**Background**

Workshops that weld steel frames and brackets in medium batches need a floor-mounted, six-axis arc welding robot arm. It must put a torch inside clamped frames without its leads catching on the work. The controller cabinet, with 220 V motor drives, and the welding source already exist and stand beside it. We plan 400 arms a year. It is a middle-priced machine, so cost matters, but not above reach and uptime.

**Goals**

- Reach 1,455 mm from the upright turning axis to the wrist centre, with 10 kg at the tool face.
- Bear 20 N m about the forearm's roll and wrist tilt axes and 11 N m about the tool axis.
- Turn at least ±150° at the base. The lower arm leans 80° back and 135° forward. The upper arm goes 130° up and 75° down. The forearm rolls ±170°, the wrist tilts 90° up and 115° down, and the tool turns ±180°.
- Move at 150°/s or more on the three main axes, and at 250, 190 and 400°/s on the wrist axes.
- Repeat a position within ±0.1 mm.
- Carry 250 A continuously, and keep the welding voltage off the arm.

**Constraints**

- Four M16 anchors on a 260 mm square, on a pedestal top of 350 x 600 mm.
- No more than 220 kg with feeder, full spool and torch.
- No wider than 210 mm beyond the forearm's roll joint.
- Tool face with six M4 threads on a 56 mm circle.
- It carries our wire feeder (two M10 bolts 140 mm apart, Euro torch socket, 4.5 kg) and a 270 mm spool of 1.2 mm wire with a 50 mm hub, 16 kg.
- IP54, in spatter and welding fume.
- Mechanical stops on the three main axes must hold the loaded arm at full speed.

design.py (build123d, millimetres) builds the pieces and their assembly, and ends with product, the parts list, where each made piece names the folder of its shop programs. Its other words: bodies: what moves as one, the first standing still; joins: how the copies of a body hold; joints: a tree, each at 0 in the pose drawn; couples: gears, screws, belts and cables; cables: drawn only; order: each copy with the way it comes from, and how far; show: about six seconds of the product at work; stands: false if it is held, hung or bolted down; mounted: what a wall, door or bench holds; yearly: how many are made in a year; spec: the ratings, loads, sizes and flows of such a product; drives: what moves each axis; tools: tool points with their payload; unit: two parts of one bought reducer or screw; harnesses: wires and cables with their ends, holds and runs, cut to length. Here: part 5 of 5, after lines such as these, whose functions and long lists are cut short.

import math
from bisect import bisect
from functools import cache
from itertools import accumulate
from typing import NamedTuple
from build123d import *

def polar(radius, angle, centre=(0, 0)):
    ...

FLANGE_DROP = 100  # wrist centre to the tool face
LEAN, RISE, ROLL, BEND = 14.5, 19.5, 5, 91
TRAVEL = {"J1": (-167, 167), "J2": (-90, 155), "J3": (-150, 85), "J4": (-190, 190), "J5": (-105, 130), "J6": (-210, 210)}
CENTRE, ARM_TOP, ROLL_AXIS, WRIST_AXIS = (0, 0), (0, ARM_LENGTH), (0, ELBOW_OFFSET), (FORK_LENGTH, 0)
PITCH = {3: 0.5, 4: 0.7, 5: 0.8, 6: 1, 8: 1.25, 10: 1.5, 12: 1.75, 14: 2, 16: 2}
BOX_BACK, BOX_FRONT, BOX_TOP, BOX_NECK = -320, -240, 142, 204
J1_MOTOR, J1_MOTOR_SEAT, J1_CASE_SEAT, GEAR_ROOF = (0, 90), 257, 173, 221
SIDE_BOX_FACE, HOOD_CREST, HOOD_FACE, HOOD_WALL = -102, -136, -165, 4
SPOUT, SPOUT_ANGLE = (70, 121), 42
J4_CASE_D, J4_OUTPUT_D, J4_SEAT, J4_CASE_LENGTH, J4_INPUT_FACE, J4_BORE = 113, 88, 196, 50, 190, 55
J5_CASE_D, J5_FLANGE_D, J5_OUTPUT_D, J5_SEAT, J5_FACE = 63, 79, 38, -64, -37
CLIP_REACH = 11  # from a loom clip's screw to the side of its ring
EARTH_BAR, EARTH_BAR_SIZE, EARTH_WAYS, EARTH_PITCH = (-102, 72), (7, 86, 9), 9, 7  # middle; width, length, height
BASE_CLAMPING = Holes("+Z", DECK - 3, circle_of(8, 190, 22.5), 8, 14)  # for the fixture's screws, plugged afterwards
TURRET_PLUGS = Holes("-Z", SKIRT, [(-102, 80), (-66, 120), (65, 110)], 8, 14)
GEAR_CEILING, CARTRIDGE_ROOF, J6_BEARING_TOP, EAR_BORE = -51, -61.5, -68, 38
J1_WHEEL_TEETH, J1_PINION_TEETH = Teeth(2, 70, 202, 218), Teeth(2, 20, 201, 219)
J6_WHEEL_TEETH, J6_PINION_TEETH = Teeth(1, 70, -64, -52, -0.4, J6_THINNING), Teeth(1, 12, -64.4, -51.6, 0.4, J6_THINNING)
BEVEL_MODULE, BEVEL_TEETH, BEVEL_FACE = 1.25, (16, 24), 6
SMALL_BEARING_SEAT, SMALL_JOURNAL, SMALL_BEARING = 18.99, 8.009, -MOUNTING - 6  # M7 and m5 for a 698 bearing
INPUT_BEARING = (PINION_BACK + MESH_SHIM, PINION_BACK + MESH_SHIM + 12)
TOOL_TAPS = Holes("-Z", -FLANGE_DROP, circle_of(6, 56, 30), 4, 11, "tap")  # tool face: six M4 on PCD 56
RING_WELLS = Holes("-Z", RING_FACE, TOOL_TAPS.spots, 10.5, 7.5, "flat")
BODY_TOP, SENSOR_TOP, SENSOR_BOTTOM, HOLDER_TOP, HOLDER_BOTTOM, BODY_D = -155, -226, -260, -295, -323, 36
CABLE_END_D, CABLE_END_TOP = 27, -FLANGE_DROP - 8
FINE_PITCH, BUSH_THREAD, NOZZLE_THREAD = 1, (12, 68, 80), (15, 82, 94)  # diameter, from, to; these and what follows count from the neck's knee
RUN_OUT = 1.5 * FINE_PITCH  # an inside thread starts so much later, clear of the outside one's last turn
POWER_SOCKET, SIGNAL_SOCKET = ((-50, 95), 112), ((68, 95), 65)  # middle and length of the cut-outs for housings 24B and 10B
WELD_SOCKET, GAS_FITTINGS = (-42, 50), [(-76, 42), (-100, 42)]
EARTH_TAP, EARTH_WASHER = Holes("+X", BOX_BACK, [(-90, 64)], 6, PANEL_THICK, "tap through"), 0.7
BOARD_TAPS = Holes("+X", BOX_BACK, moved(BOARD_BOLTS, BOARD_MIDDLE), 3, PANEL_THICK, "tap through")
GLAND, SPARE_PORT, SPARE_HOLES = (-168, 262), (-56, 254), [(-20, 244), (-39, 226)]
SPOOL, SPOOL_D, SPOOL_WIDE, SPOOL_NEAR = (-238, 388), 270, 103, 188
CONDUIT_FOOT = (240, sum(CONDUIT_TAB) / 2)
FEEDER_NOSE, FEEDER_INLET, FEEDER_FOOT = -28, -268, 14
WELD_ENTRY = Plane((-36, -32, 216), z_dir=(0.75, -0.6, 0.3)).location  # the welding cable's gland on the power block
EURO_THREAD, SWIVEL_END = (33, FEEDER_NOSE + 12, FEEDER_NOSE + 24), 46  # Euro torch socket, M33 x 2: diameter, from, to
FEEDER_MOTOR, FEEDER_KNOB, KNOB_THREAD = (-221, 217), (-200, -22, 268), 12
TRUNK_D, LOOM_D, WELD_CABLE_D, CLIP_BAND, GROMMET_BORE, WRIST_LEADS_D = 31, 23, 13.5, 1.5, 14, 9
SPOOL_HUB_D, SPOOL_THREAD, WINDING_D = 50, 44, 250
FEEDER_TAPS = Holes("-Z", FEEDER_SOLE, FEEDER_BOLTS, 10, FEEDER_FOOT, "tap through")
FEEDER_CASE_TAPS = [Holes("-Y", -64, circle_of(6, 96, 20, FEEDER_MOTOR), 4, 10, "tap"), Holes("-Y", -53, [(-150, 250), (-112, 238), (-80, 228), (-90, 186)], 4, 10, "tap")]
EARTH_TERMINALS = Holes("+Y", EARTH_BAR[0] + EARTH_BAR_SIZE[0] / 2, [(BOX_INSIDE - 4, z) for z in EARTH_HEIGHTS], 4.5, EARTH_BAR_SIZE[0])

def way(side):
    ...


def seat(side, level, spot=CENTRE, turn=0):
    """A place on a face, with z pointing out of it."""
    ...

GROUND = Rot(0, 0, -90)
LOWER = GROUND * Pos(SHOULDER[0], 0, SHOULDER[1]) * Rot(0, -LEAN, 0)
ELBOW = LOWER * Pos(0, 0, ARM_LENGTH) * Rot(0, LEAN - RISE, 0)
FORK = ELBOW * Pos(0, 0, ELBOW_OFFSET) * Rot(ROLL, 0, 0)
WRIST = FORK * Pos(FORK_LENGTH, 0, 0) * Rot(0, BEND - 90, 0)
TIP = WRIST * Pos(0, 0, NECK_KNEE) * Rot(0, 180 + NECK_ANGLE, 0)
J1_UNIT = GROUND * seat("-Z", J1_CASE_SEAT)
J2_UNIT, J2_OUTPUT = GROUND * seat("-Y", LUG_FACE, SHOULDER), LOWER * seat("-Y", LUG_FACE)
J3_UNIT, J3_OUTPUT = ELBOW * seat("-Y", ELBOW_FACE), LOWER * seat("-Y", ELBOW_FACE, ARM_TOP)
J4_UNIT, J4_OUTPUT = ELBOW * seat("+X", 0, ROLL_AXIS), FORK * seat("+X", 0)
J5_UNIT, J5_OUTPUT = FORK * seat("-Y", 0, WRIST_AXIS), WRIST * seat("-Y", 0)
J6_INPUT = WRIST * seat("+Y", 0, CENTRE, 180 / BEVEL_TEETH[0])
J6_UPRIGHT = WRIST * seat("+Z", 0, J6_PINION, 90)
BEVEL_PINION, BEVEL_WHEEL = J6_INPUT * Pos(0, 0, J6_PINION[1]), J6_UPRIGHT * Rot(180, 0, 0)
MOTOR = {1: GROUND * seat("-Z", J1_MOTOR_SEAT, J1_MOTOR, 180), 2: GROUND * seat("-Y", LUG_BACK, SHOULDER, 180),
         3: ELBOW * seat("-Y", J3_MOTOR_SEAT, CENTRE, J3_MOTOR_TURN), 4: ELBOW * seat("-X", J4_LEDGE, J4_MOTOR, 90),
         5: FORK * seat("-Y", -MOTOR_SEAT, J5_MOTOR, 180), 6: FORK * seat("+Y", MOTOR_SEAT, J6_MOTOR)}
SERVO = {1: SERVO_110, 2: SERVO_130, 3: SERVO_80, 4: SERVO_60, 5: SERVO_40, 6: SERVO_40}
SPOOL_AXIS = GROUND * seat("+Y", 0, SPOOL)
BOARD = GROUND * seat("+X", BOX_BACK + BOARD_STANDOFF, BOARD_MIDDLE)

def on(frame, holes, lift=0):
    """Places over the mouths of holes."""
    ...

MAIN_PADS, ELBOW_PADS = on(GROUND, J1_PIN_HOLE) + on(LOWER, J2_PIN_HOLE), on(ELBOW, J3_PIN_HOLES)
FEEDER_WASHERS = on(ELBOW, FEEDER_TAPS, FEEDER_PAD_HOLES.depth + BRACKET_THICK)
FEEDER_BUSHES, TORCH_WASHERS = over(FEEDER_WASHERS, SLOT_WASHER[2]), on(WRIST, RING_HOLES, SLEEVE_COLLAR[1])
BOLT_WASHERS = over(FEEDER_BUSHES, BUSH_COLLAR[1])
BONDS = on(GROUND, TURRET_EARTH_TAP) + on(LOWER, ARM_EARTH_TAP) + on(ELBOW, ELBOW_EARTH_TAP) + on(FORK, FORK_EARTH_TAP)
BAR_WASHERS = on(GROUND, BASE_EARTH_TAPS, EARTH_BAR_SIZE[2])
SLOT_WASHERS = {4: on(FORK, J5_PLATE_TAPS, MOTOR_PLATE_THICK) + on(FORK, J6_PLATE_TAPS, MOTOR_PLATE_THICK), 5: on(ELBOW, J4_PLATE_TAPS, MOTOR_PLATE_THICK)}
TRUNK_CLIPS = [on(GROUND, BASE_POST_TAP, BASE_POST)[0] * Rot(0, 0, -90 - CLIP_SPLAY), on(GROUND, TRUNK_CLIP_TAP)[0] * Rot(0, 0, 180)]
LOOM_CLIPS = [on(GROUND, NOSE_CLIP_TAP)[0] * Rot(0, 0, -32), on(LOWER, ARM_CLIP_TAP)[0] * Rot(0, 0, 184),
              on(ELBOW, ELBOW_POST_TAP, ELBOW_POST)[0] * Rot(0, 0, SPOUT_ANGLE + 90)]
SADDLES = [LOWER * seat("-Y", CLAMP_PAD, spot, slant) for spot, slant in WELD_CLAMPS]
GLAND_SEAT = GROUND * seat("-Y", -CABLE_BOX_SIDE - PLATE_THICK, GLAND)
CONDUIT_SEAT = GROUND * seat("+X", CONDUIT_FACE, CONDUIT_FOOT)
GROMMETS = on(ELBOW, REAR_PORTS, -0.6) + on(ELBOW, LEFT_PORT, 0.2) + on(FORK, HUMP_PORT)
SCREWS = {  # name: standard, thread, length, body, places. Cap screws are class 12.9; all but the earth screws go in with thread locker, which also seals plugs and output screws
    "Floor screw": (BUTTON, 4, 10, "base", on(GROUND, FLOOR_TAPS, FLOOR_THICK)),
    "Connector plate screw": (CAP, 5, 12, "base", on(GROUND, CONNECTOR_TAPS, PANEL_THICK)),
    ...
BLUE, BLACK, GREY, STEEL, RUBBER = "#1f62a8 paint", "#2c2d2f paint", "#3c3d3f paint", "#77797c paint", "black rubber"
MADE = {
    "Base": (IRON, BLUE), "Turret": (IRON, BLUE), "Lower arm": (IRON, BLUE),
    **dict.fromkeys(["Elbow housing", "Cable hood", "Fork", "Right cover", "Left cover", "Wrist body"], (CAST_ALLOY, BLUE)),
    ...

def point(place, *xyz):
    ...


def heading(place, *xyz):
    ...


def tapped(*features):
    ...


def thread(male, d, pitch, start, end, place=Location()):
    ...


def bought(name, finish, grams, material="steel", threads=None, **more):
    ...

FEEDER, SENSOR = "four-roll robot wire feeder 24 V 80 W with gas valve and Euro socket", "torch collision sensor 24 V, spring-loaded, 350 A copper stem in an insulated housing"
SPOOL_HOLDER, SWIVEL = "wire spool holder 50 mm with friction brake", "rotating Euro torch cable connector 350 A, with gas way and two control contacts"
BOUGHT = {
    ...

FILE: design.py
    "Spool hub": bought(SPOOL_HOLDER, "black plastic", 220, "PA6", thread(True, SPOOL_THREAD, 3, SPOOL_NEAR + SPOOL_WIDE - 1, SPOOL_NEAR + SPOOL_WIDE + 16)),
    "Spool nut": bought("spool holder's hand nut", "black plastic", 40, "PA6", thread(False, SPOOL_THREAD, 3, SPOOL_NEAR + SPOOL_WIDE, SPOOL_NEAR + SPOOL_WIDE + 14)),
    "Wire spool": bought("spool D270 with 1.2 mm welding wire", "#a9aaac plastic", 15700, "PS", prop=True),
    "Wire feeder": bought(FEEDER, "#909294 paint", 4500, "aluminium", tapped(FEEDER_TAPS, *FEEDER_CASE_TAPS) + thread(False, 25, 1.5, 0, -11, WELD_ENTRY)
                          + thread(True, EURO_THREAD[0], 2, *EURO_THREAD[1:], seat("+X", 0, ROLL_AXIS)) + thread(True, 8, PITCH[8], -3, KNOB_THREAD, Pos(*FEEDER_KNOB))),
    "Feeder knob": bought("wire feeder's pressure knob M8", "black plastic", 9, "PA6", thread(False, 8, PITCH[8], 0, KNOB_THREAD + 2)), "Feeder bush": bought("insulating shoulder bush M10 x 12.5, collar 34 x 4", "dark grey plastic", 5, "phenolic laminate"),
    "Torch plug": bought(SWIVEL, "black plastic", 170, "brass", thread(False, EURO_THREAD[0], 2, EURO_THREAD[1] + 3, EURO_THREAD[2])), "Torch swivel": bought(SWIVEL, "black plastic", 100, "brass"),
    "Bar dowel": {"bought": "ISO2338 3x8"}, "Torch key": bought("insulating glass-epoxy dowel 4 x 26", "dark grey plastic", 0.6, "FR4"), "Neck pin": bought("locating pin 3 e8 x 6", "brass", 0.4, "brass"),
    "Neck jacket": bought("silicone-coated glass sleeving 14 x 0.75, 4 kV, 250 C", "dark grey rubber", 5, "silicone rubber", flexible=True),
    "Nozzle bush": bought("ceramic nozzle insulator for a 350 A torch, with brass thread inserts M12 x 1 and M15 x 1", "dark grey plastic", 9, "ceramic",
                          thread(False, BUSH_THREAD[0], FINE_PITCH, BUSH_THREAD[1] + RUN_OUT, BUSH_THREAD[2]) + thread(True, NOZZLE_THREAD[0], FINE_PITCH, *NOZZLE_THREAD[1:])),
    "Torch cable end": bought("torch cable connector 350 A", RUBBER, 135, "brass"), "Torch boot": bought(f"push-on boot for a {CABLE_END_D} mm cable connector", RUBBER, 25, "rubber"),
    "Insulating sleeve": bought("insulating glass-epoxy shoulder bush M4 x 6.5, collar 10 x 2.5", "dark grey plastic", 0.4, "FR4"),
    "Torch dowel": bought("insulating zirconia dowel 3 x 12", "white plastic", 0.5, "ceramic"), "Neck liner": bought("spiral-wound liner hose 3.5 x 1.6 for 1.2 mm wire", "steel", 15, "spring steel", flexible=True),
    "Collision sensor": bought(SENSOR, "#909294 paint", 420, "copper"), "Sensor bellows": bought(SENSOR, "dark grey rubber", 25, "rubber"),
    "Contact tip": bought("contact tip M6 x 30 for 1.2 mm wire", "copper", 10, "copper", thread(True, 6, 1, 0, -8)),
}


def copies(*names):
    """Copies' names: all of a kind of screw, the numbered copy, or else the first."""
    return [copy for name in names for copy in ([f"{name}-{k + 1}" for k in range(len(SCREWS[name][4]))] if name in SCREWS else [name if name[-2] == "-" else f"{name}-1"])]


BODIES = {
    "base": ["Base"],
    "turret": ["Turret", "J1 reducer case", "J1 case O-ring", "Tube seal", "J1 motor", "J1 motor O-ring", "Box lid", "Box side plate", "Cable gland", "Lock nut M25-2", "Trunk bracket", "Trunk clip-2", "Loom clip-1",
               "Spool bracket", "Spool spindle", "Conduit fitting", "Lock nut M14-3", "J2 reducer case", "J2 case O-ring", "J2 motor", "J2 motor O-ring", "Blanking grommet", "Bond lock washer-1",
               *(f"Turret plug-{k + 1}" for k in range(len(TURRET_PLUGS.spots)))],
    "lower arm": ["Lower arm", "J2 reducer carrier", "J3 reducer carrier", "J2 face O-ring", "J3 face O-ring", "Dowel-1", "Dowel-2", "Saddle clamp-1", "Saddle clamp-2", "Loom clip-2", "Main stop pin-2", "Main stop pad-2",
                  "Bond lock washer-2"],
    "elbow": ["Elbow housing", "J3 reducer case", "J3 case O-ring", "J3 motor", "J3 motor O-ring", "Cable hood", "Elbow post", "Loom clip-3", "Rear grommet", "Wrist lead grommet", "Side grommet", "Stop pad-1", "Stop pad-2",
              "J4 reducer case", "J4 motor plate", "J4 motor", "J4 belt", "Belt cover", "Roll sleeve", "Feeder bracket", "Wire feeder", "Cable gland-2",
              "Feeder insulator", "Feeder bush-1", "Feeder bush-2", "Feeder knob", "Torch plug", "Spout seal", "Bond lock washer-3",
              "Stop pin-1", "Stop pin-2", *(f"{name}-{k}" for name in ("Washer M5", "Slot washer", "Washer M10") for k in (1, 2))],
    "fork": ["Fork", "J4 reducer output", "Right cover", "Left cover", "Fork grommet", "Wrist motor plate-1", "Wrist motor plate-2", "Wrist motor-1", "Wrist motor-2", "J5 belt", "J6 belt",
             "J5 reducer case", "Cheek bearing outer ring", "Bond lock washer-4", *(f"Washer M4-{k}" for k in (1, 2, 3, 4))],
    "wrist": ["Wrist body", "J5 reducer output", "Trunnion", "Cheek bearing inner ring", "Ear cap", "Input bearing outer ring", "Circlip", "Eccentric sleeve", "Wheel shim", "Needle bearing",
              "Shaft bearing outer ring", "Flange bearing outer ring", "Bearing shim", "Neck seal", "Wrist plate", "Bearing clamp ring", "Flange seal"],
    "flange": ["Tool flange", "J6 hollow gear", "Flange bearing inner ring", "Torch insulator", *(f"{name}-{k + 1}" for name in ("Insulating sleeve", "Torch washer") for k in range(len(TOOL_TAPS.spots))), "Torch ring", "Torch bar", "Torch clamp", "Torch body",
               "Torch cable end", "Torch boot", "Collision sensor", "Sensor bellows", "Neck holder", "Torch neck", "Gas diffuser", "Nozzle bush", "Gas nozzle", "Contact tip",
               "Torch dowel", "Spigot O-ring-1", "Spigot O-ring-2", "Nipple O-ring", "Neck liner", "Torch bush", "Torch key", "Bar dowel", "Neck pin", "Neck jacket"],
    "J1 centre gear": ["J1 centre gear", "J1 reducer input"], "J1 rotor": ["J1 motor rotor", "J1 pinion", "Shaft end washer"],
    "J2 rotor": ["J2 motor rotor", "J2 input gear"], "J3 rotor": ["J3 motor rotor", "J3 input gear"],
    "J4 input": ["J4 wave generator", "J4 pulley"], "J4 rotor": ["J4 motor rotor", "J4 motor pulley"],
    "J5 input": ["J5 wave generator", "J5 pulley-2"], "J5 rotor": ["Wrist motor rotor-1", "J5 pulley-1"],
    "J6 pinion": ["J6 pinion shaft", "Bevel wheel", "Bevel wheel pin", "Shaft bearing inner ring"],
    "J6 input": ["J6 input shaft", "Bevel pinion", "Bevel pinion pin", "J6 pulley", "Pulley pin", "Pinion shim", "Input bearing inner ring"],
    "J6 rotor": ["Wrist motor rotor-2", "J6 motor pulley"],
    "spool": ["Spool hub", "Spool nut", "Wire spool"], "swivel": ["Torch swivel"],
}
POSE = {"J1": 0, "J2": -LEAN, "J3": LEAN - RISE, "J4": ROLL, "J5": BEND, "J6": 0}


def hinge(name, fixed, moves, place, axis=(0, 0, 1), **more):
    travel = {"range": [end - POSE[name] for end in TRAVEL[name]]} if name in TRAVEL else {}
    return {"name": name, "type": "hinge", "on": fixed, "moves": moves, "at": point(place), "axis": heading(place, *axis), **travel, **more}


def put(names, frame=None, side="+Z", travel=60):
    """A step of the order: the copies come from that side of the frame."""
    return [{"put": copies(*names.split(", ")) if names[0] != "@" else [names], **({"from": heading(frame, *way(side)), "travel": travel} if frame else {})}]


def each(name, places, travel=40, first=1):
    """Steps for copies that each come in along their own axis; those that come the same way share a step."""
    ways = {}
    for k, place in enumerate(places, first):
        ways.setdefault(tuple(round(v, 5) + 0 for v in heading(place)), []).append(f"{name}-{k}")
    return [{"put": names, "from": list(way_in), "travel": travel} for way_in, names in ways.items()]


def drive_in(*names, travel=0):
    return [step for name in names for step in each(name, SCREWS[name][4], travel or SCREWS[name][2] + 6)]


def aside(name, steps, frame, side, travel):
    """A group that is built aside and then put in."""
    return [{"group": name, "steps": steps}] + put(f"@{name}", frame, side, travel)


def moves(frame, *legs):
    return [[b - a for a, b in zip(point(frame), point(frame, *leg))] for leg in legs]


def reducer_with_rings(n, unit, *more):
    return (put(", ".join([f"J{n} reducer case", f"J{n} reducer carrier", *more])) + put(f"J{n} case O-ring", unit, "-Z", 40) + put(f"J{n} face O-ring", unit, "+Z", 20))


def motor_with_gear(n):
    steps = put(f"J{n} motor, J{n} motor rotor") + put(f"J{n} motor O-ring", MOTOR[n], "+Z", 70) + put(f"J{n} input gear", MOTOR[n], "+Z", 70) + drive_in(f"J{n} gear screw")
    return aside(f"J{n} motor with gear", steps, MOTOR[n], "-Z", 130) + drive_in(f"J{n} motor screw")


def with_pulley(unit, pulley, place, screw):
    """A pulley is set on its shaft on the bench, where the hexagon key has room."""
    return put(unit) + put(pulley, place, "+Z", 30) + drive_in(screw)


def stop(name, places, k):
    return put(f"{name} pin-{k}", places[k - 1]) + put(f"{name} pad-{k}", places[k - 1])


def bearing(name):
    return f"{name} bearing inner ring, {name} bearing outer ring"


ORDER = (
    put("Base") + stop("Main stop", MAIN_PADS, 1) + drive_in("Base grease plug") + each("Deck plug", on(GROUND, BASE_CLAMPING))
    + aside("turret", put("Turret") + each("Turret plug", on(GROUND, TURRET_PLUGS)) + put("Tube seal", GROUND, "-Z", 90)
            + aside("J1 reducer", reducer_with_rings(1, J1_UNIT, "J1 reducer input") + put("J1 centre gear", GROUND) + drive_in("Centre gear screw"), GROUND, "-Z", 90)
            + drive_in("J1 case screw", "Turret grease plug"), GROUND, "+Z", 80)
    + drive_in("J1 carrier screw") + put("Tube O-ring", GROUND, "-Z", 110) + put("Cable tube", GROUND, "-Z", 250) + drive_in("Tube screw") + put("Tube liner", GROUND, "+Z", 250) + put("Tube boot", GROUND, "+Z", 150)
    + aside("J1 motor with pinion", put("J1 motor, J1 motor rotor") + put("J1 motor O-ring", MOTOR[1]) + put("J1 pinion", MOTOR[1]) + put("Shaft end washer", MOTOR[1]) + drive_in("J1 pinion screw"), GROUND, "+Z", 200)
    + drive_in("J1 motor screw")
    + aside("J2 reducer", reducer_with_rings(2, J2_UNIT), J2_UNIT, "+Z", 60) + drive_in("J2 case screw") + motor_with_gear(2)
    + aside("lower arm", put("Lower arm") + stop("Main stop", MAIN_PADS, 2) + put("Dowel-1, Dowel-2", LOWER, "+Y") + drive_in("Arm grease plug"), LOWER, "-Y", 60) + drive_in("J2 output screw")
    + aside("elbow", put("Elbow housing") + aside("J3 reducer", reducer_with_rings(3, J3_UNIT), J3_UNIT, "+Z", 60)
            + stop("Stop", ELBOW_PADS, 1) + stop("Stop", ELBOW_PADS, 2) + drive_in("J3 case screw", "Elbow grease plug", "Side box plug"), ELBOW, "+Y", 60)
    + drive_in("J3 output screw") + motor_with_gear(3)
    + put("J4 reducer case, J4 reducer output, J4 wave generator", ELBOW, "+X", 80) + drive_in("J4 case screw") + put("J4 pulley", ELBOW, "-X", 110) + drive_in("J4 pulley screw")
    + put("J4 motor plate", ELBOW, "-X") + each("Washer M5", SLOT_WASHERS[5]) + drive_in("J4 plate screw")
    + aside("J4 motor with pulley", with_pulley("J4 motor, J4 motor rotor", "J4 motor pulley", MOTOR[4], "J4 set screw"), ELBOW, "+X", 160) + drive_in("J4 motor screw") + put("J4 belt", ELBOW, "-X", 40)
    + put("Belt cover", ELBOW, "-X", 30) + drive_in("Belt cover screw") + put("Roll sleeve", ELBOW, "-X", 180) + drive_in("Sleeve screw")
    + put("Fork", FORK, "+X", 30) + drive_in("J4 output screw")
    + aside("wrist", put("Wrist body") + put("Neck seal", WRIST, "-Z", 40), FORK, "+X", 140)
    + aside("J5 reducer", with_pulley("J5 reducer case, J5 reducer output, J5 wave generator", "J5 pulley-2", J5_UNIT, "J5 input set screw"), FORK, "-Y", 60) + drive_in("J5 case screw", "J5 output screw")
    + [{"put": copies("Bevel wheel"), "path": moves(WRIST, (0, 0, 5), (0, 60, 0))}]
    + put("Wheel shim", WRIST, "-Z", 70)
    + aside("pinion shaft", put("Eccentric sleeve") + put("Needle bearing", WRIST, "-Z", 20) + put(bearing("Shaft"), WRIST) + put("J6 pinion shaft", WRIST, "-Z"), WRIST, "-Z", 90)
    + drive_in("Mesh screw", travel=50) + put("Bevel wheel pin", BEVEL_WHEEL, "+X")
    # The cheek bearing is pressed on while the trunnion's lip lies on the anvil. A sleeve that passes over the J6 pulley then pushes its outer ring into the fork
    + aside("trunnion", put("Trunnion") + put(bearing("Cheek"), WRIST, "-Y", 30) + put(bearing("Input"), WRIST, "-Y", 30) + put("Circlip", WRIST, "-Y", 20)
            + aside("input shaft", put("J6 input shaft") + put("Bevel pinion", WRIST, "-Y", 20) + put("Bevel pinion pin", BEVEL_PINION, "+X", 20) + put("Pinion shim", WRIST, "+Y", 30), WRIST, "-Y", 50)
            + put("J6 pulley", WRIST, "+Y", 30) + put("Pulley pin", J6_INPUT, "+X"), WRIST, "+Y", 50)
    + drive_in("Trunnion screw", travel=50)
    + aside("flange", put("Wrist plate") + put("Bearing shim", WRIST, "+Z", 20) + put(bearing("Flange"), WRIST, "+Z", 20) + put("Bearing clamp ring", WRIST, "+Z", 20) + drive_in("Clamp ring screw")
            + put("J6 hollow gear", WRIST, "+Z", 30) + put("Flange seal", WRIST, "-Z", 20) + put("Tool flange", WRIST, "-Z", 20) + drive_in("Flange screw", travel=40), WRIST, "-Z", 50)
    + drive_in("Wrist plate screw", "Wrist grease plug")
    + [{"put": copies("Ear cap"), "path": moves(WRIST, (0, -10, 0), (0, 0, 80))}]  # last, when J5's output screws are tight and J6's meshes are set
    + aside("feeder", put("Feeder bracket") + put("Feeder insulator", ELBOW) + put("Wire feeder", ELBOW) + put("Feeder knob", ELBOW, "+Z", 20) + each("Slot washer", FEEDER_WASHERS, 20)
            + each("Feeder bush", FEEDER_BUSHES, 20) + each("Washer M10", BOLT_WASHERS, 20) + drive_in("Feeder bolt", "Feeder case screw") + put("Cable gland-2", ELBOW * WELD_ENTRY), ELBOW, "-X", 60) + drive_in("Feeder bracket screw")
    + put("Torch insulator", WRIST, "-Z") + aside("torch ring", put("Torch ring") + put("Torch dowel", WRIST, "+Z", 20), WRIST, "-Z", 60)
    + each("Insulating sleeve", on(WRIST, RING_WELLS)) + each("Torch washer", TORCH_WASHERS) + drive_in("Torch ring screw")
    + aside("torch", put("Torch body") + put("Torch bush", WRIST) + put("Torch clamp", WRIST)
            + aside("torch bar", put("Torch bar") + put("Bar dowel", WRIST, "+Z", 25) + put("Torch key", WRIST, "+X", 15), WRIST, "-X", 30) + drive_in("Bar foot screw", "Torch clamp screw")
            + aside("sensor", put("Collision sensor, Sensor bellows") + put("Spigot O-ring-2", WRIST, "+Z", 10) + put("Nipple O-ring", WRIST, "-Z", 10), WRIST, "-Z", 35)
            + drive_in("Torch body screw", "Sensor pinch screw") + put("Neck holder", WRIST, "-Z")
            + aside("neck", put("Torch neck") + put("Neck pin", WRIST, "+Y", 10) + put("Gas diffuser", TIP) + [{"put": copies("Neck jacket"), "in_place": "threaded"}]
                    + put("Nozzle bush", TIP), WRIST, "-Z", 30) + drive_in("Neck screw"), WRIST, "-Z", 40) + drive_in("Torch bar screw")

    # The torch cable is drawn in from behind the roll sleeve, torch end first, gets its boot between the cheeks, and is plugged at both ends
    + aside("cable end", put("Torch cable end") + put("Torch boot", WRIST, "-Z", 80) + put("Spigot O-ring-1", WRIST, "-Z", 10), WRIST, "+Z", 240) + drive_in("Cable pinch screw") + put("Torch plug, Torch swivel", ELBOW, "+X", 20)
    + [{"put": copies("Neck liner"), "in_place": "threaded"}] + put("Contact tip", TIP) + put("Gas nozzle", TIP, "+Z", 70)
    + put("Base post", GROUND, "-Z") + put("Trunk bracket", GROUND, "+Z", 110) + drive_in("Trunk bracket screw", travel=120) + put("Elbow post", ELBOW, "-Y")
    + [{"put": copies("Trunk clip"), "path": moves(TRUNK_CLIPS[0], (8, 0, 0)) + moves(GROUND, (40, 0, 0), (0, 0, -120))}]
    + put("Trunk clip-2", GROUND, "+Z", 120) + each("Loom clip", LOOM_CLIPS)
    + drive_in("Base clip screw", "Turret clip screw", "Arm clip screw", "Elbow clip screw", travel=120) + put("Rear grommet, Wrist lead grommet", ELBOW, "-X", 15) + put("Side grommet", ELBOW, "+Y", 15)
    + put("Earth bar", GROUND, "-X", 80) + each("Bar lock washer", BAR_WASHERS, 80) + drive_in("Base earth screw", travel=80)
    + each("Bond lock washer", BONDS, 15) + drive_in("Turret earth screw", "Arm earth screw", "Elbow earth screw", "Fork earth screw")
    # The side plate goes on over the laid loom; the welding cable's bare end is then fed through its gland
    + aside("side plate", put("Box side plate") + put("Cable gland", GLAND_SEAT) + put("Lock nut M25-2", GLAND_SEAT, "-Z") + put("Blanking grommet", GLAND_SEAT, "+Z", 15), GROUND, "-Y", 40)
    + drive_in("Side plate screw") + each("Saddle clamp", SADDLES) + drive_in("Saddle screw")
    + aside("J5 motor", with_pulley("Wrist motor-1, Wrist motor rotor-1", "J5 pulley-1", MOTOR[5], "J5 motor set screw"), FORK, "+Y", 180)
    + aside("J6 motor", with_pulley("Wrist motor-2, Wrist motor rotor-2", "J6 motor pulley", MOTOR[6], "J6 motor set screw"), FORK, "-Y", 180)
    + each("Wrist motor plate", [MOTOR[5], MOTOR[6]]) + each("Washer M4", SLOT_WASHERS[4]) + drive_in("J5 plate screw", "J6 plate screw") + drive_in("J5 motor screw", "J6 motor screw", travel=150)
    + put("J5 belt", FORK, "-Y", 30) + put("J6 belt", FORK, "+Y", 30) + put("Fork grommet", FORK, "-Z", 20)
    + aside("connector plate", put("Connector plate") + put("Power socket, Signal socket, Welding socket, Gas fitting-1, Gas fitting-2", GROUND, "-X") + put("Earth lock washer", GROUND, "+X", 10)
            + drive_in("Socket screw", "Plate earth screw") + put("Earth nut", GROUND, "-X", 20)
            + put("Lock nut M25-1, Lock nut M14-1, Lock nut M14-2", GROUND, "+X") + each("Board spacer", on(GROUND, BOARD_TAPS)) + put("Encoder board", BOARD) + drive_in("Board screw"), GROUND, "-X", 60)
    + drive_in("Connector plate screw") + put("Floor plate", GROUND, "-Z") + drive_in("Floor screw")
    + put("Box lid", GROUND) + drive_in("Lid screw") + put("Cable hood", ELBOW, "-Y", 70) + [{"put": copies("Spout seal"), "in_place": "wound"}] + drive_in("Hood screw", travel=80)
    + put("Right cover", FORK, "-Y", 30) + put("Left cover", FORK, "+Y", 30) + drive_in("Right cover screw", "Left cover screw")
    + aside("spool bracket", put("Spool bracket") + put("Spool spindle, Spool hub", SPOOL_AXIS) + drive_in("Spindle screw") + put("Conduit fitting", CONDUIT_SEAT)
            + put("Lock nut M14-3", CONDUIT_SEAT, "-Z", 20), GROUND, "+Y", 40)
    + drive_in("Spool bracket screw") + put("Wire spool", SPOOL_AXIS, "+Z", 130) + put("Spool nut", SPOOL_AXIS)
)

# ---------------------------------------------------------------- Wiring where it lies inside

# Supplies, all from the cabinet and the welding source, which stand apart from the robot:
#   220 V three-phase from six servo drives, power socket pins 1-30: 5, 7, 4, 1.5, 1.2 and 1.2 A to J1-J6, three times that for seconds.
#   The drives trip on overload, behind the cabinet's breaker.
#   Earth: the socket's own PE contact, which makes first and breaks last, to a bar on the base. From the bar, one way each: a strap to the connector plate,
#   every motor's earth core, and 2.5 mm2 that bonds turret, lower arm and elbow, and AWG16 the fork, from stud to stud with twin-wire lugs.
#   24 V, 0.5 A for each brake from its drive's brake output, beside that motor's phases; the brakes shut without current.
#   5 V, 0.6 A and one RS-485 pair for each encoder: signal socket, the board's fuse, three twisted pairs. Its fused 3.6 V cell keeps the turn counts.
#   Each encoder cable's screen goes by its drain wire, net FG, through every plug to the board, whose screws earth it, and on to the cabinet.
#   24 V from the welding source, pins 31-38: feeder motor 3.3 A with its tacho, gas valve 0.3 A.
#   The collision sensor's closed contact runs through its lead, the torch cable and the feeder cable into the cabinet's stop circuit,
#   where it and the pendant's stop button open the drives' contactor.
#   Welding current, 250 A without end at up to 35 V: welding socket, six 16 mm2 ropes in the J1 trunk, a crimped and sleeved splice in the turret's box,
#   70 mm2 cable, insulated feeder, 80 mm2 torch cable, torch body, sensor, neck, contact tip.
#   Gas: fitting, hose, the feeder's valve, torch cable, the gap round the neck liner, diffuser, nozzle.
ENCODER_AMPS, WELD_AMPS, TRUNK_ROPES, TORCH_ROPES = 0.1, 250, 6, 5
SIGNAL_NETS = ["VIN", "GND", "VIN", "GND", *(f"DATA{n}{line}" for n in SERVO for line in "AB"), "FG", "FG"]
MOTOR_WIRES = {1: (1, 5), 2: (1.5, 7), 3: (0.75, 4), 4: (0.25, 1.5), 5: (0.25, 1.2), 6: (0.25, 1.2)}  # axis: mm2, amps without end
FEEDER_CORES = [("FEED+", "red", 3.3), ("FEED-", "black", 3.3), ("TACHO+", "white", 0.02), ("TACHO-", "grey", 0.02), ("GAS+", "yellow", 0.3), ("GAS-", "blue", 0.3),
                ("CRASH1", "brown", 0.02), ("CRASH2", "green", 0.02)]


def encoder_nets(n):
    return ["+5V", "GND", "VBAT", "GND", f"DATA{n}A", f"DATA{n}B", "FG"]


def end(copy, by, frame, at, out, row=None, **more):
    return {**({"on": copy} if copy else {}), "by": by, "at": point(frame, *at), "out": heading(frame, *out), **({"row": heading(frame, *row)} if row else {}), **more}


def hold(frame, at, along, **more):
    return {"at": point(frame, *at), "along": heading(frame, *along), **more}


def clipped(name, places, bore):
    return {f"{name.lower()} {k}": hold(place, (CLIP_REACH + bore / 2, 0, bore / 2 + CLIP_BAND), (0, 1, 0), by=f"{name}-{k}") for k, place in enumerate(places, 1)}


def through(k, grommet, **more):
    return hold(GROMMETS[k], (0, 0, -3), (0, 0, 1), by=grommet, **more)


def led(frame, *spots):
    return [point(frame, *spot) for spot in spots]


def tied(*via):
    return {"via": list(via), "cover": "ties"}


def sleeved(*via):
    return {"via": list(via), "cover": "sleeve"}


def earth_ways(first, last):
    """Those ways of the earth bar, counted from below."""
    (x, low), (_, high) = EARTH_TERMINALS.spots[first - 1], EARTH_TERMINALS.spots[last - 1]
    return end("Earth bar-1", "ferrule", GROUND, (x, EARTH_TERMINALS.level, (low + high) / 2), (0, 1, 0), (0, 0, 1), pitch=EARTH_PITCH, mm2=10)


def panel_end(socket, pins, spot):
    return end("Connector plate-1", f"heavy-duty {pins}", GROUND, (BOX_BACK + 11, *spot), (1, 0, 0), (0, 1, 0), drawn=f"{socket}-1", amps=10)


def motor_ends(n):
    copy = f"J{n} motor-1" if n < 5 else f"Wrist motor-{n - 4}"
    plugs = ("M17 6", "M12 8") if n < 5 else ("Micro-Fit 2x3", "JST PHD 2x4")  # sealed, but for those inside the fork
    return {f"J{n} {use}": end(copy, plug, MOTOR[n], mouth, SERVO[n].aim, (1, 0, 0), keyed="by its length and its label", fitted_in_place=n in (3, 4))
            for use, plug, mouth in zip(("power", "encoder"), plugs, SERVO[n].sockets)}


def fine(section, colour):
    return f"{section} mm2 flex ETFE 600 V {colour}"


def motor_cores(n, i, j):
    """An axis's phases and brake pair, after i pins at one end and j at the other: net, pins, section, colour, amps."""
    section, amps = MOTOR_WIRES[n]
    cores = [(f"U{n}", section, "brown", amps), (f"V{n}", section, "black", amps), (f"W{n}", section, "grey", amps), (f"BRAKE{n}+", 0.25, "red", 0.5), (f"BRAKE{n}-", 0.25, "white", 0.5)]
    return [(net, str(i + pin), str(j + pin), *core) for pin, (net, *core) in enumerate(cores, 1)]


def single_cores(cores, start, finish):
    return [[net, f"{start}.{a}", f"{finish}.{b}", fine(section, colour), amps] for net, a, b, section, colour, amps in cores]


def motor_earth(n, start, finish):
    return ["PE", start, finish, fine(MOTOR_WIRES[n][0], "green-yellow")]


def body_power(n):
    plug, before = (f"J{n} power", 0) if n < 5 else ("wrist power", 6 * (n - 5))
    return {"kind": f"5x{MOTOR_WIRES[n][0]} robot cable 600 V", "from": "power", "to": plug, "cores": [[*core[:3], *core[4:]] for core in motor_cores(n, 5 * (n - 1), before)]}


def body_feeder(first):
    return {"kind": "4x0.5 robot cable 600 V", "from": "power", "to": "feeder",
            "cores": [[net, str(30 + pin), str(pin), *core] for pin, (net, *core) in enumerate(FEEDER_CORES[first:first + 4], first + 1)]}


def encoder_cores(n, i=0, j=0):
    signals = zip(encoder_nets(n), ("red", "black", "orange", "brown", "blue", "white", "grey"), (ENCODER_AMPS, ENCODER_AMPS, 0.001, 0.001, 0.02, 0.02, 0))
    return [[net, str(i + pin), str(j + pin), *core] for pin, (net, *core) in enumerate(signals, 1)]


def body_encoder(n):
    plug, before = (f"J{n} encoder", 0) if n < 5 else ("wrist encoders", 7 * (n - 5))
    return {"kind": "7x0.14 screened twisted-pair robot cable", "from": f"board {n}", "to": plug, "cores": encoder_cores(n, 0, before)}


def wrist_wires(n):
    supply = [[net, f"wrist encoders.{a}", f"J{n} encoder.{b}", fine(0.14, colour), amps] for net, a, b, colour, amps in encoder_cores(n, 7 * (n - 5))[:4]]
    return [*single_cores(motor_cores(n, 6 * (n - 5), 0), "wrist power", f"J{n} power"), motor_earth(n, f"wrist power.{6 * (n - 4)}", f"J{n} power.6"), *supply]


def wrist_data(n):
    return {"kind": "3x0.08 ETFE screened twisted-pair robot cable", "d": 2.8, "from": "wrist encoders", "to": f"J{n} encoder", "cores": encoder_cores(n, 7 * (n - 5))[4:]}


def hood_ends(sign, other):
    """The plugs in the side box at which the wrist's leads part from the body's."""
    return {name: end(None, plug, ELBOW, (WRIST_PLUGS[0], y, WRIST_PLUGS[1]), (0, 0, sign), (1, 0, 0), mates=f"{other}.{name}", body="elbow", fitted_in_place=sign < 0)
            for name, plug, y in (("wrist power", "Mini-Fit 2x7", -112), ("wrist encoders", "Micro-Fit 2x7", -92))}


def bond_end(link, place, out):
    return end(f"{link} earth screw-1", "ring M5", place, (0, 0, 0), (*polar(0.9, out), 0.4), (0, 0, 1), mm2=6)


WRIST_PLUGS, BOND_WIRE, WRIST_BOND_WIRE = (186, 200), "2.5 mm2 flex green-yellow", "AWG16 flex ETFE green-yellow"
BODY_HARNESS = {
    "name": "Body", "after": "Fork earth screw-1",
    "ends": {
        "power": panel_end("Power socket", 46, POWER_SOCKET[0]),
        "earth bar": earth_ways(2, EARTH_WAYS),
        "weld in": end("Welding socket-1", "screw", GROUND, (BOX_BACK + 13, *WELD_SOCKET), (1, 0, 0), amps=400, mm2=120),
        "weld splice": hold(GROUND, (GLAND[0], -90, GLAND[1] - 2), (0, -1, 0), by="splice", body="turret", amps=400, mm2=120),
        "weld out": end("Wire feeder-1", "screw", ELBOW * WELD_ENTRY, (0, 0, -24), (0, 0, 1), amps=400, mm2=70),
        "turret earth": bond_end("Turret", BONDS[0], -20), "arm earth": bond_end("Arm", BONDS[1], 60), "elbow earth": bond_end("Elbow", BONDS[2], -60),
        **{f"gas in {k}": end(f"Gas fitting-{k}", "fitting", GROUND, (BOX_BACK + 11, *spot), (1, 0, 0)) for k, spot in enumerate(GAS_FITTINGS, 1)},
        **{f"board {n}": {"board": "Encoder board-1", "ref": f"J{n + 1}", "keyed": "by its label"} for n in SERVO},
        **{name: plug for n in (1, 2, 3, 4) for name, plug in motor_ends(n).items()}, **hood_ends(1, "Wrist leads"),
        "feeder": end("Wire feeder-1", "Deutsch 8", ELBOW, (FEEDER_NOSE - 2, 8, 156), (1, 0, 0), (0, 0, 1), fitted_in_place=True),
        **{f"gas out {k}": end("Wire feeder-1", "fitting", ELBOW, (FEEDER_NOSE - 2, -10, 136 + 14 * k), (1, 0, 0)) for k in (1, 2)},
    },
    "holds": {
        **clipped("Trunk clip", TRUNK_CLIPS, TRUNK_D), **clipped("Loom clip", LOOM_CLIPS, LOOM_D),
        "rear port": through(0, "Rear grommet-1"), "side port": through(2, "Side grommet-1"),
        **{f"saddle {k}": hold(place, (0, 0, WELD_CABLE_D / 2 + 1), (0, 1, 0), by=f"Saddle clamp-{k}", after="Saddle screw-4") for k, place in enumerate(SADDLES, 1)},
        "gland": hold(GLAND_SEAT, (0, 0, 8), (0, 0, 1), by="Cable gland-1", after="Side plate screw-6"), "feeder gland": hold(ELBOW * WELD_ENTRY, (0, 0, 12), (0, 0, 1), by="Cable gland-2"),
        "earths": hold(GROUND, (-205, 20, 100), (0.2, 1, 0)), "encoders": hold(GROUND, (-215, 36, 40), (1, -0.2, 0)), "main motors": hold(GROUND, (-92, 88, 250), (0.2, 0.4, 0.9)),
        "strut": hold(ELBOW, (146, 58, 104), (0, 1, 0)), "feeder leads": hold(ELBOW, (40, -45, 165), (-0.8, 0.6, -0.2)),
    },
    "runs": [
        # All that ends on the connector plate has a loop in the box, so that the plate comes 100 mm off with the cell and every plug in place
        *([f"board {n}", length, "encoders"] for n, length in zip(SERVO, (100, 90, 90, 90, 100, 110))), tied("encoders", 250, *led(GROUND, (-180, 20, 90), (-160, -30, 70)), "trunk clip 1"),
        sleeved("power", 175, "earths"), ["earths", 130, "earth bar"], sleeved("earths", 185, "trunk clip 1"), ["gas in 1", 360, "trunk clip 1"], ["gas in 2", 370, "trunk clip 1"],
        sleeved("weld in", 340, "trunk clip 1"),
        # All that crosses J1 lies in one sleeve, which rises along the axis, takes the turn as twist, and comes down in a wide arch
        sleeved("trunk clip 1", 670, *led(GROUND, (-40, 8, 48), (-10, 2, 70), *((0, 0, z) for z in range(100, 350, 50)),
                                          (2, 0, 365), (-12, 3, 400), (-48, 11, 415), (-84, 19, 400), (-98, 22, 365)), "trunk clip 2"),
        sleeved("trunk clip 2", 190, *led(GROUND, (-125, 15, 250), (-165, -20, 255)), "weld splice"), ["weld splice", 96, "gland"],
        # The loops before the first saddle and after the second have the slack for the whole travel of J2 and J3.
        ["gland", 662, *led(GROUND, (-160, -250, 310), (-80, -262, 440), (50, -235, 500)), "saddle 1", 208, *led(LOWER, (-82, -172, 310)), "saddle 2", 570,
         *led(LOWER, (-50, -195, 600), (-30, -185, 770)), *led(ELBOW, (15, -110, 230)), "feeder gland", 34, "weld out"],
        tied("trunk clip 2", 140, *led(GROUND, (-98, 45, 228)), "main motors"),
        sleeved("main motors", 95, "J1 power"), ["main motors", 105, "J1 encoder"],
        *(sleeved("main motors", length, *led(GROUND, (-68, 130, z), (-45, 156, z), (45, 156, z + 10), (66, 110, z + 35), (62, 66, z + 75)), f"J2 {use}") for use, length, z in (("power", 445, 312), ("encoder", 440, 300))),
        tied("trunk clip 2", 335, *led(GROUND, (-115, 0, 228), (-140, -60, 212), (-110, -130, 206), (-56, -148, 214)), "loom clip 1"),
        {"via": ["loom clip 1", 440, *led(GROUND, (20, -200, 340), (50, -200, 470)), "loom clip 2", 752, *led(LOWER, (-82, -120, 310), (-72, -122, 470), (-50, -160, 620)),
                 *led(ELBOW, (SPOUT[0], HOOD_CREST, SPOUT[1])), "loom clip 3"], "cover": "sleeve"},
        tied("loom clip 3", 265, *led(ELBOW, (150, -130, 188), (186, -100, 200), (180, -66, 160), (170, -42, 143), (160, -22, 128)), "side port", 35, "strut"),
        *(sleeved("strut", 295, *led(ELBOW, (96, 86, 36), (56, y, -88)), f"J3 {use}") for use, y in (("power", 76), ("encoder", 104))),
        *(["strut", length, f"J4 {use}"] for use, length in (("power", 67), ("encoder", 53))),
        tied("loom clip 3", 210, *led(ELBOW, (150, -136, 192), (182, -128, 176), (165, -92, 160), (135, -84, 168)), "rear port", 81, "feeder leads"),
        *(["feeder leads", length, name] for name, length in (("feeder", 75), ("gas out 1", 85), ("gas out 2", 83))),
        *(["loom clip 3", length, *led(ELBOW, (140, -134, 205), (150, -122, 250)), name] for name, length in (("wrist power", 160), ("wrist encoders", 210))),
        ["main motors", 70, "turret earth"], ["loom clip 2", 80, "arm earth"], ["strut", 59, "elbow earth"],
    ],
    "wires": [["PE", "power.PE", "earth bar.8", BOND_WIRE], ["PE", "earth bar.7", "turret earth.1", BOND_WIRE],
              *(["PE", f"{a} earth.1", f"{b} earth.1", BOND_WIRE] for a, b in (("turret", "arm"), ("arm", "elbow"))),
              ["PE", "elbow earth.1", "wrist power.13", WRIST_BOND_WIRE],
              *(motor_earth(n, f"earth bar.{n}", f"J{n} power.PE" if n < 5 else f"wrist power.{6 * (n - 4)}") for n in SERVO),
              *(wire for n in (1, 2, 3) for wire in single_cores(motor_cores(n, 5 * (n - 1), 0), "power", f"J{n} power")),
              *TRUNK_ROPES * [["WELD", "weld in.1", "weld splice.1", fine(16, "black"), WELD_AMPS / TRUNK_ROPES]], ["WELD", "weld splice.1", "weld out.1", "70 mm2 flex silicone black", WELD_AMPS]],
    "cables": [
        *(body_power(n) for n in (4, 5, 6)), *(body_encoder(n) for n in SERVO), body_feeder(0), body_feeder(4),
        *({"kind": "PU hose 6x4 black", "d": 6, "from": f"gas in {k}", "to": f"gas out {k}"} for k in (1, 2)),
    ],
}
EARTH_STRAP = {
    "name": "Earth strap", "after": "Base earth screw-1",
    "ends": {"plate": end("Plate earth screw-1", "ring M6", GROUND, (BOX_BACK, *EARTH_TAP.spots[0]), (0.8, -0.6, 0), (1, 0, 0)),
             "bar": earth_ways(1, 1)},
    "runs": [["plate", 200, "bar"]], "wires": [["PE", "plate.1", "bar.1", BOND_WIRE]],
}
# The stretch that J4 twists is changed by itself. Its fine cores lie loose in a greased PTFE spiral, on which the torch cable slides;
# beside it the roll sleeve leaves 38 mm for that cable's 27 mm end.
WRIST_LEADS = {
    "name": "Wrist leads", "after": "Fork earth screw-1",
    "ends": {**hood_ends(-1, "Body"), **motor_ends(5), **motor_ends(6), "fork earth": bond_end("Fork", BONDS[3], 180)},
    "holds": {"rear port": through(1, "Wrist lead grommet-1"), "fork port": through(3, "Fork grommet-1", after="Fork grommet-1")},  # closed when the motors are plugged and in place
    "runs": [
        ["wrist power", 115, "rear port"], ["wrist encoders", 100, "rear port"],
        {"via": ["rear port", 490, *led(ELBOW, (40, -58, 230), (100, 6, 216), (270, 6, 216), (335, 4, 218)), "fork port"], "cover": "spiral"},
        *(["fork port", length, f"J{n} {use}"] for n in (5, 6) for use, length in (("power", 47), ("encoder", 62))), ["fork port", 150, "fork earth"],
    ],
    "wires": [["PE", "wrist power.13", "fork earth.1", WRIST_BOND_WIRE], *wrist_wires(5), *wrist_wires(6)],
    "cables": [wrist_data(5), wrist_data(6)],
}
SIGNAL_LEAD = {
    "name": "Signal lead", "after": "Board screw-4",
    "ends": {"socket": panel_end("Signal socket", 42, SIGNAL_SOCKET[0]), "board": {"board": "Encoder board-1", "ref": "J1"}},
    "runs": [{"via": ["socket", 80, "board"], "cover": "twisted"}],
    "wires": [[net, f"socket.{pin}", f"board.{pin}", "AWG26 " + {"VIN": "red", "GND": "black", "FG": "grey"}.get(net, "blue" if pin % 2 else "white"), 3 * ENCODER_AMPS if pin < 5 else 0.02]
              for pin, net in enumerate(SIGNAL_NETS, 1)],
}
TORCH_CABLE = {
    "name": "Torch cable", "after": "Torch swivel-1",
    "ends": {"feeder": end("Torch swivel-1", "mould", ELBOW, (SWIVEL_END, *ROLL_AXIS), (1, 0, 0)), "torch": end("Torch cable end-1", "mould", WRIST, (0, 0, CABLE_END_TOP), (0, 0, 1))},
    "runs": [{"via": ["feeder", 711, *led(FORK, (100, 0, -4), (270, 0, -6), (520, 0, 12), (605, 0, 12)), *led(WRIST, (0, 0, -60)), "torch"], "cover": "sleeve"}],
    "wires": [*(["WELD", f"feeder.{pin}", f"torch.{pin}", "16 mm2 flex silicone black", WELD_AMPS / TORCH_ROPES] for pin in range(1, TORCH_ROPES + 1)),
              *([f"CRASH{k}", f"feeder.{TORCH_ROPES + k}", f"torch.{TORCH_ROPES + k}", "AWG24 flex silicone black", 0.02] for k in (1, 2))],
    "cables": [{"kind": "PTFE hose 6x4 black", "d": 6, "from": "feeder", "to": "torch"}, {"kind": "PTFE liner hose 4x2 black", "d": 4, "from": "feeder", "to": "torch"}],
}
SENSOR_LEAD = {
    "name": "Sensor lead", "after": "Torch swivel-1",
    "ends": {"torch": end("Torch cable end-1", "lead", WRIST, (*polar(17, 120), BODY_TOP + 20), (*polar(0.7, 120), -0.7)),
             "sensor": end("Collision sensor-1", "M5 3", WRIST, (*polar(23, 135), SENSOR_BOTTOM + 14), (*polar(0.5, 135), 0.85))},
    "runs": [["torch", 105, "sensor"]],
    "cables": [{"kind": "2x0.14 robot cable", "from": "torch", "to": "sensor", "cores": [[net, str(pin), str(pin), *core] for pin, (net, *core) in enumerate(FEEDER_CORES[-2:], 1)]}],
}
CONDUIT_BOW = [("turret", (10, 120, 515), (0, -1, 0.35)), ("lower arm", (-60, -5, 640), (-0.55, -0.35, 0.75)), ("lower arm", (-220, -20, 797), (-0.8, 0.15, 0.6)),
               ("lower arm", (-510, 98, 928), (-0.8, 0.35, 0.5)), ("elbow", (-600, 143, 1074), (0.15, 0, 1))]
FINE_THREADS = {"Gas diffuser": [(True, BUSH_THREAD)], "Gas nozzle": [(False, NOZZLE_THREAD)]}


def made(name, material, finish):
    threads = [cut for male, (d, start, stop) in FINE_THREADS.get(name, []) for cut in thread(male, d, FINE_PITCH, start + RUN_OUT * (not male), stop)]
    return {"folder": name.lower().replace(" ", "_"), "material": material, "finish": finish, **({"threads": threads} if threads else {})}


product = {
    "name": "Six-axis hollow-wrist arc welding robot",
    "yearly": 400,
    "pieces": {**{name: made(name, *kind) for name, kind in MADE.items()}, **BOUGHT,
               **{name: {"bought": f"{standard} M{d}x{length}", "finish": "blackened steel"} for name, (standard, d, length, *_) in SCREWS.items()}},
    "bodies": {body: copies(*names, *(name for name, screw in SCREWS.items() if screw[3] == body)) for body, names in BODIES.items()},
    "joins": [[*copies(a, b), "press"] for a, b in (
        ("Tube seal", "Turret"), ("Neck seal", "Wrist body"), ("Flange seal", "Wrist plate"), ("Ear cap", "Wrist body"), ("Dowel-1", "Lower arm"), ("Dowel-2", "Lower arm"),
        ("Cheek bearing outer ring", "Fork"), ("Cheek bearing inner ring", "Trunnion"), ("Input bearing outer ring", "Trunnion"), ("Input bearing inner ring", "J6 input shaft"),
        ("Shaft bearing outer ring", "Eccentric sleeve"), ("Needle bearing", "Eccentric sleeve"), ("Shaft bearing inner ring", "J6 pinion shaft"),
        ("Tube liner", "Cable tube"), ("Torch boot", "Torch cable end"), ("Bar dowel", "Torch bar"),
        ("Bevel pinion pin", "J6 input shaft"), ("Pulley pin", "J6 input shaft"), ("Bevel wheel pin", "J6 pinion shaft"),
        ("Bevel pinion pin", "Bevel pinion"), ("Pulley pin", "J6 pulley"), ("Bevel wheel pin", "Bevel wheel"),
        *((f"Deck plug-{k + 1}", "Base") for k in range(len(BASE_CLAMPING.spots))), *((f"Turret plug-{k + 1}", "Turret") for k in range(len(TURRET_PLUGS.spots))))]
    + [[*copies(a, b), "glue"] for a, b in (  # with retaining compound
        ("Main stop pin-1", "Base"), ("Main stop pin-2", "Lower arm"), ("Stop pin-1", "Elbow housing"), ("Stop pin-2", "Elbow housing"), ("Torch dowel", "Torch ring"),
        ("Torch key", "Torch bar"), ("Torch bush", "Torch body"))]
    + [[*copies("Tube boot", "Tube liner"), "snap"]]
    + [[f"{name} pad-{k}", f"{name} pin-{k}", "glue"] for name in ("Main stop", "Stop") for k in (1, 2)]
    + [[*copies(a, b), "clamp"] for a, b in (("Torch clamp", "Torch bush"), ("Torch body", "Torch cable end"), ("Torch body", "Collision sensor"), ("Neck holder", "Collision sensor"), ("Neck holder", "Torch neck"))]
    + [[*copies(name, "Torch neck"), "solder"] for name in ("Gas diffuser", "Neck pin")],  # silver brazed by torch, before the jacket is drawn on
    # Covers, hood, connector plate, floor plate and wrist plate are bedded on liquid gasket, which is not listed
    "joints": [
        hinge("J1", "base", "turret", GROUND), hinge("J2", "turret", "lower arm", J2_OUTPUT, (0, 0, -1)), hinge("J3", "lower arm", "elbow", J3_UNIT, (0, 0, -1)),
        hinge("J4", "elbow", "fork", J4_UNIT * Pos(0, 0, J4_SEAT + 40)), hinge("J5", "fork", "wrist", WRIST, (0, 1, 0)), hinge("J6", "wrist", "flange", WRIST * seat("-Z", J6_BEARING_TOP)),
        hinge("J1 centre gear", "turret", "J1 centre gear", GROUND * Pos(0, 0, J1_CASE_SEAT)), hinge("J1 rotor", "turret", "J1 rotor", MOTOR[1], (0, 0, -1)),
        hinge("J2 rotor", "turret", "J2 rotor", MOTOR[2], (0, 0, -1)), hinge("J3 rotor", "elbow", "J3 rotor", MOTOR[3], (0, 0, -1)),
        hinge("J4 input", "elbow", "J4 input", J4_UNIT * Pos(0, 0, J4_SEAT)), hinge("J4 rotor", "elbow", "J4 rotor", MOTOR[4], (0, 0, -1)),
        hinge("J5 input", "fork", "J5 input", J5_UNIT * Pos(0, 0, -J5_SEAT), (0, 0, -1)), hinge("J5 rotor", "fork", "J5 rotor", MOTOR[5], (0, 0, -1)),
        hinge("J6 pinion", "wrist", "J6 pinion", J6_UPRIGHT * Pos(0, 0, SMALL_BEARING), (0, 0, -1)), hinge("J6 input", "wrist", "J6 input", J6_INPUT * Pos(0, 0, sum(INPUT_BEARING) / 2)),
        hinge("J6 rotor", "fork", "J6 rotor", MOTOR[6]), hinge("swivel", "elbow", "swivel", J4_UNIT * Pos(0, 0, SWIVEL_END / 2), slack=True),
        hinge("spool", "turret", "spool", SPOOL_AXIS * Pos(0, 0, SPOOL_NEAR), holds_by=copies("Spool spindle", "Spool hub"))],
    "couples": [
        {"follows": "J1 centre gear", "drive": "J1", "ratio": 32.54, "between": copies("J1 reducer input", "J1 reducer carrier"), "unit": True},
        {"follows": "J1 rotor", "drive": "J1 centre gear", "ratio": -J1_WHEEL_TEETH.count / J1_PINION_TEETH.count, "between": copies("J1 pinion", "J1 centre gear")},
        {"follows": "J2 rotor", "drive": "J2", "ratio": 121, "between": copies("J2 input gear", "J2 reducer carrier"), "unit": True},
        {"follows": "J3 rotor", "drive": "J3", "ratio": -121, "between": copies("J3 input gear", "J3 reducer carrier"), "unit": True},
        {"follows": "J4 input", "drive": "J4", "ratio": -50, "between": copies("J4 wave generator", "J4 reducer output"), "unit": True},
        {"follows": "J4 rotor", "drive": "J4 input", "between": copies("J4 motor pulley", "J4 pulley"), "belt": "J4 belt-1"},
        {"follows": "J5 input", "drive": "J5", "ratio": -80, "between": copies("J5 wave generator", "J5 reducer output"), "unit": True},
        {"follows": "J5 rotor", "drive": "J5 input", "between": copies("J5 pulley-1", "J5 pulley-2"), "belt": "J5 belt-1"},
        {"follows": "J6 pinion", "drive": "J6", "ratio": -J6_WHEEL_TEETH.count / J6_PINION_TEETH.count, "between": copies("J6 pinion shaft", "J6 hollow gear")},
        {"follows": "J6 input", "drive": "J6 pinion", "ratio": -BEVEL_TEETH[1] / BEVEL_TEETH[0], "between": copies("Bevel pinion", "Bevel wheel")},
        {"follows": "J6 rotor", "drive": "J6 input", "between": copies("J6 motor pulley", "J6 pulley"), "belt": "J6 belt-1"}],
    # The lesser of motor torque x ratio x efficiency and the reducer's catalogue rating. Those of J2 and J3 hold for 15 rpm; at the 5 rpm
    # and less of holding and welding the same reducers are rated 572 and 231 N m, which covers the stretched arm with its full load.
    "drives": [
        {"joint": "J1", "by": copies("J1 motor", "J1 motor rotor"), "rated": 360, "peak": 1080, "speed": 170, "brake": True},
        {"joint": "J2", "by": copies("J2 motor", "J2 motor rotor"), "rated": 412, "peak": 1029, "speed": 170, "brake": True},
        {"joint": "J3", "by": copies("J3 motor", "J3 motor rotor"), "rated": 167, "peak": 412, "speed": 170, "brake": True},
        {"joint": "J4", "by": copies("J4 motor", "J4 motor rotor"), "rated": 33, "peak": 92, "speed": 300, "brake": True},
        {"joint": "J5", "by": copies("Wrist motor-1", "Wrist motor rotor-1"), "rated": 27, "peak": 56, "speed": 220, "brake": True},
        {"joint": "J6", "by": copies("Wrist motor-2", "Wrist motor rotor-2"), "rated": 14, "peak": 30, "speed": 500, "brake": True, "with": "J5"}],
    "tools": [{"on": "Tool flange-1", "at": point(WRIST, 0, 0, -FLANGE_DROP), "payload_kg": 10}],
    "cables": [
        # The wire's conduit, 1.5 m long for the arm's whole reach. It is held at its two ends; the points between only shape its bow
        {"d": 12, "finish": "#7d2530 rubber", "through": [["turret", point(CONDUIT_SEAT, 0, 0, 30), heading(CONDUIT_SEAT)],
                                                         *([body, point(GROUND, *at), heading(GROUND, *along)] for body, at, along in CONDUIT_BOW),
                                                         ["elbow", point(ELBOW, FEEDER_INLET, *ROLL_AXIS), heading(ELBOW, 1, 0, 0)]]},
        # The welding wire where it leaves the spool
        {"d": 1.2, "finish": "copper", "through": [["turret", point(GROUND, SPOOL[0], CONDUIT_FOOT[0], SPOOL[1] + WINDING_D / 2), heading(CONDUIT_SEAT)],
                                                   ["turret", point(CONDUIT_SEAT, 0, 0, -12), heading(CONDUIT_SEAT)]]}],
    "harnesses": [BODY_HARNESS, EARTH_STRAP, WRIST_LEADS, SIGNAL_LEAD, TORCH_CABLE, SENSOR_LEAD],
    "order": ORDER,
    "show": [
        {"move": {"J1": -35, "J2": 25, "J3": 5, "J4": -5, "J5": -20, "J6": -110}, "seconds": 1.2},
        {"move": {"J1": -25, "J2": 48, "J3": 8, "J4": -25, "J5": -45, "J6": -60}, "seconds": 1},
        {"move": {"J1": 0, "J2": 41, "J3": 19, "J4": -5, "J5": -52, "J6": 0}, "seconds": 1.4, "steady": True},
        {"move": {"J1": 25, "J2": 48, "J3": 8, "J4": 15, "J5": -45, "J6": 60}, "seconds": 1.4, "steady": True},
        {"move": {"J1": 35, "J2": 25, "J3": 5, "J4": -5, "J5": -20, "J6": 110}, "seconds": 0.8},
        {"move": dict.fromkeys(POSE, 0), "seconds": 1.2}],
    "stands": False, "mounted": ["Base-1"],
    "spec": {
        "grams": 170000 + 27000,  # the arm, and an estimate for feeder, full spool, brackets and torch
        "volts": 220, "ip": 54, "mates": [["Tool flange-1", "PCD 56"]],
        "loads": [{"on": "Tool flange-1", "newtons": 98, "way": [0, 0, -1]}, {"joint": "J6", "newton_metres": 11}],
        "flows": [{"of": "argon", "bar": 0.5, "in": point(WRIST, 4.1, 0, -FLANGE_DROP - 12), "out": point(TIP, 5, 0, 138), "bore": 2}]},
}
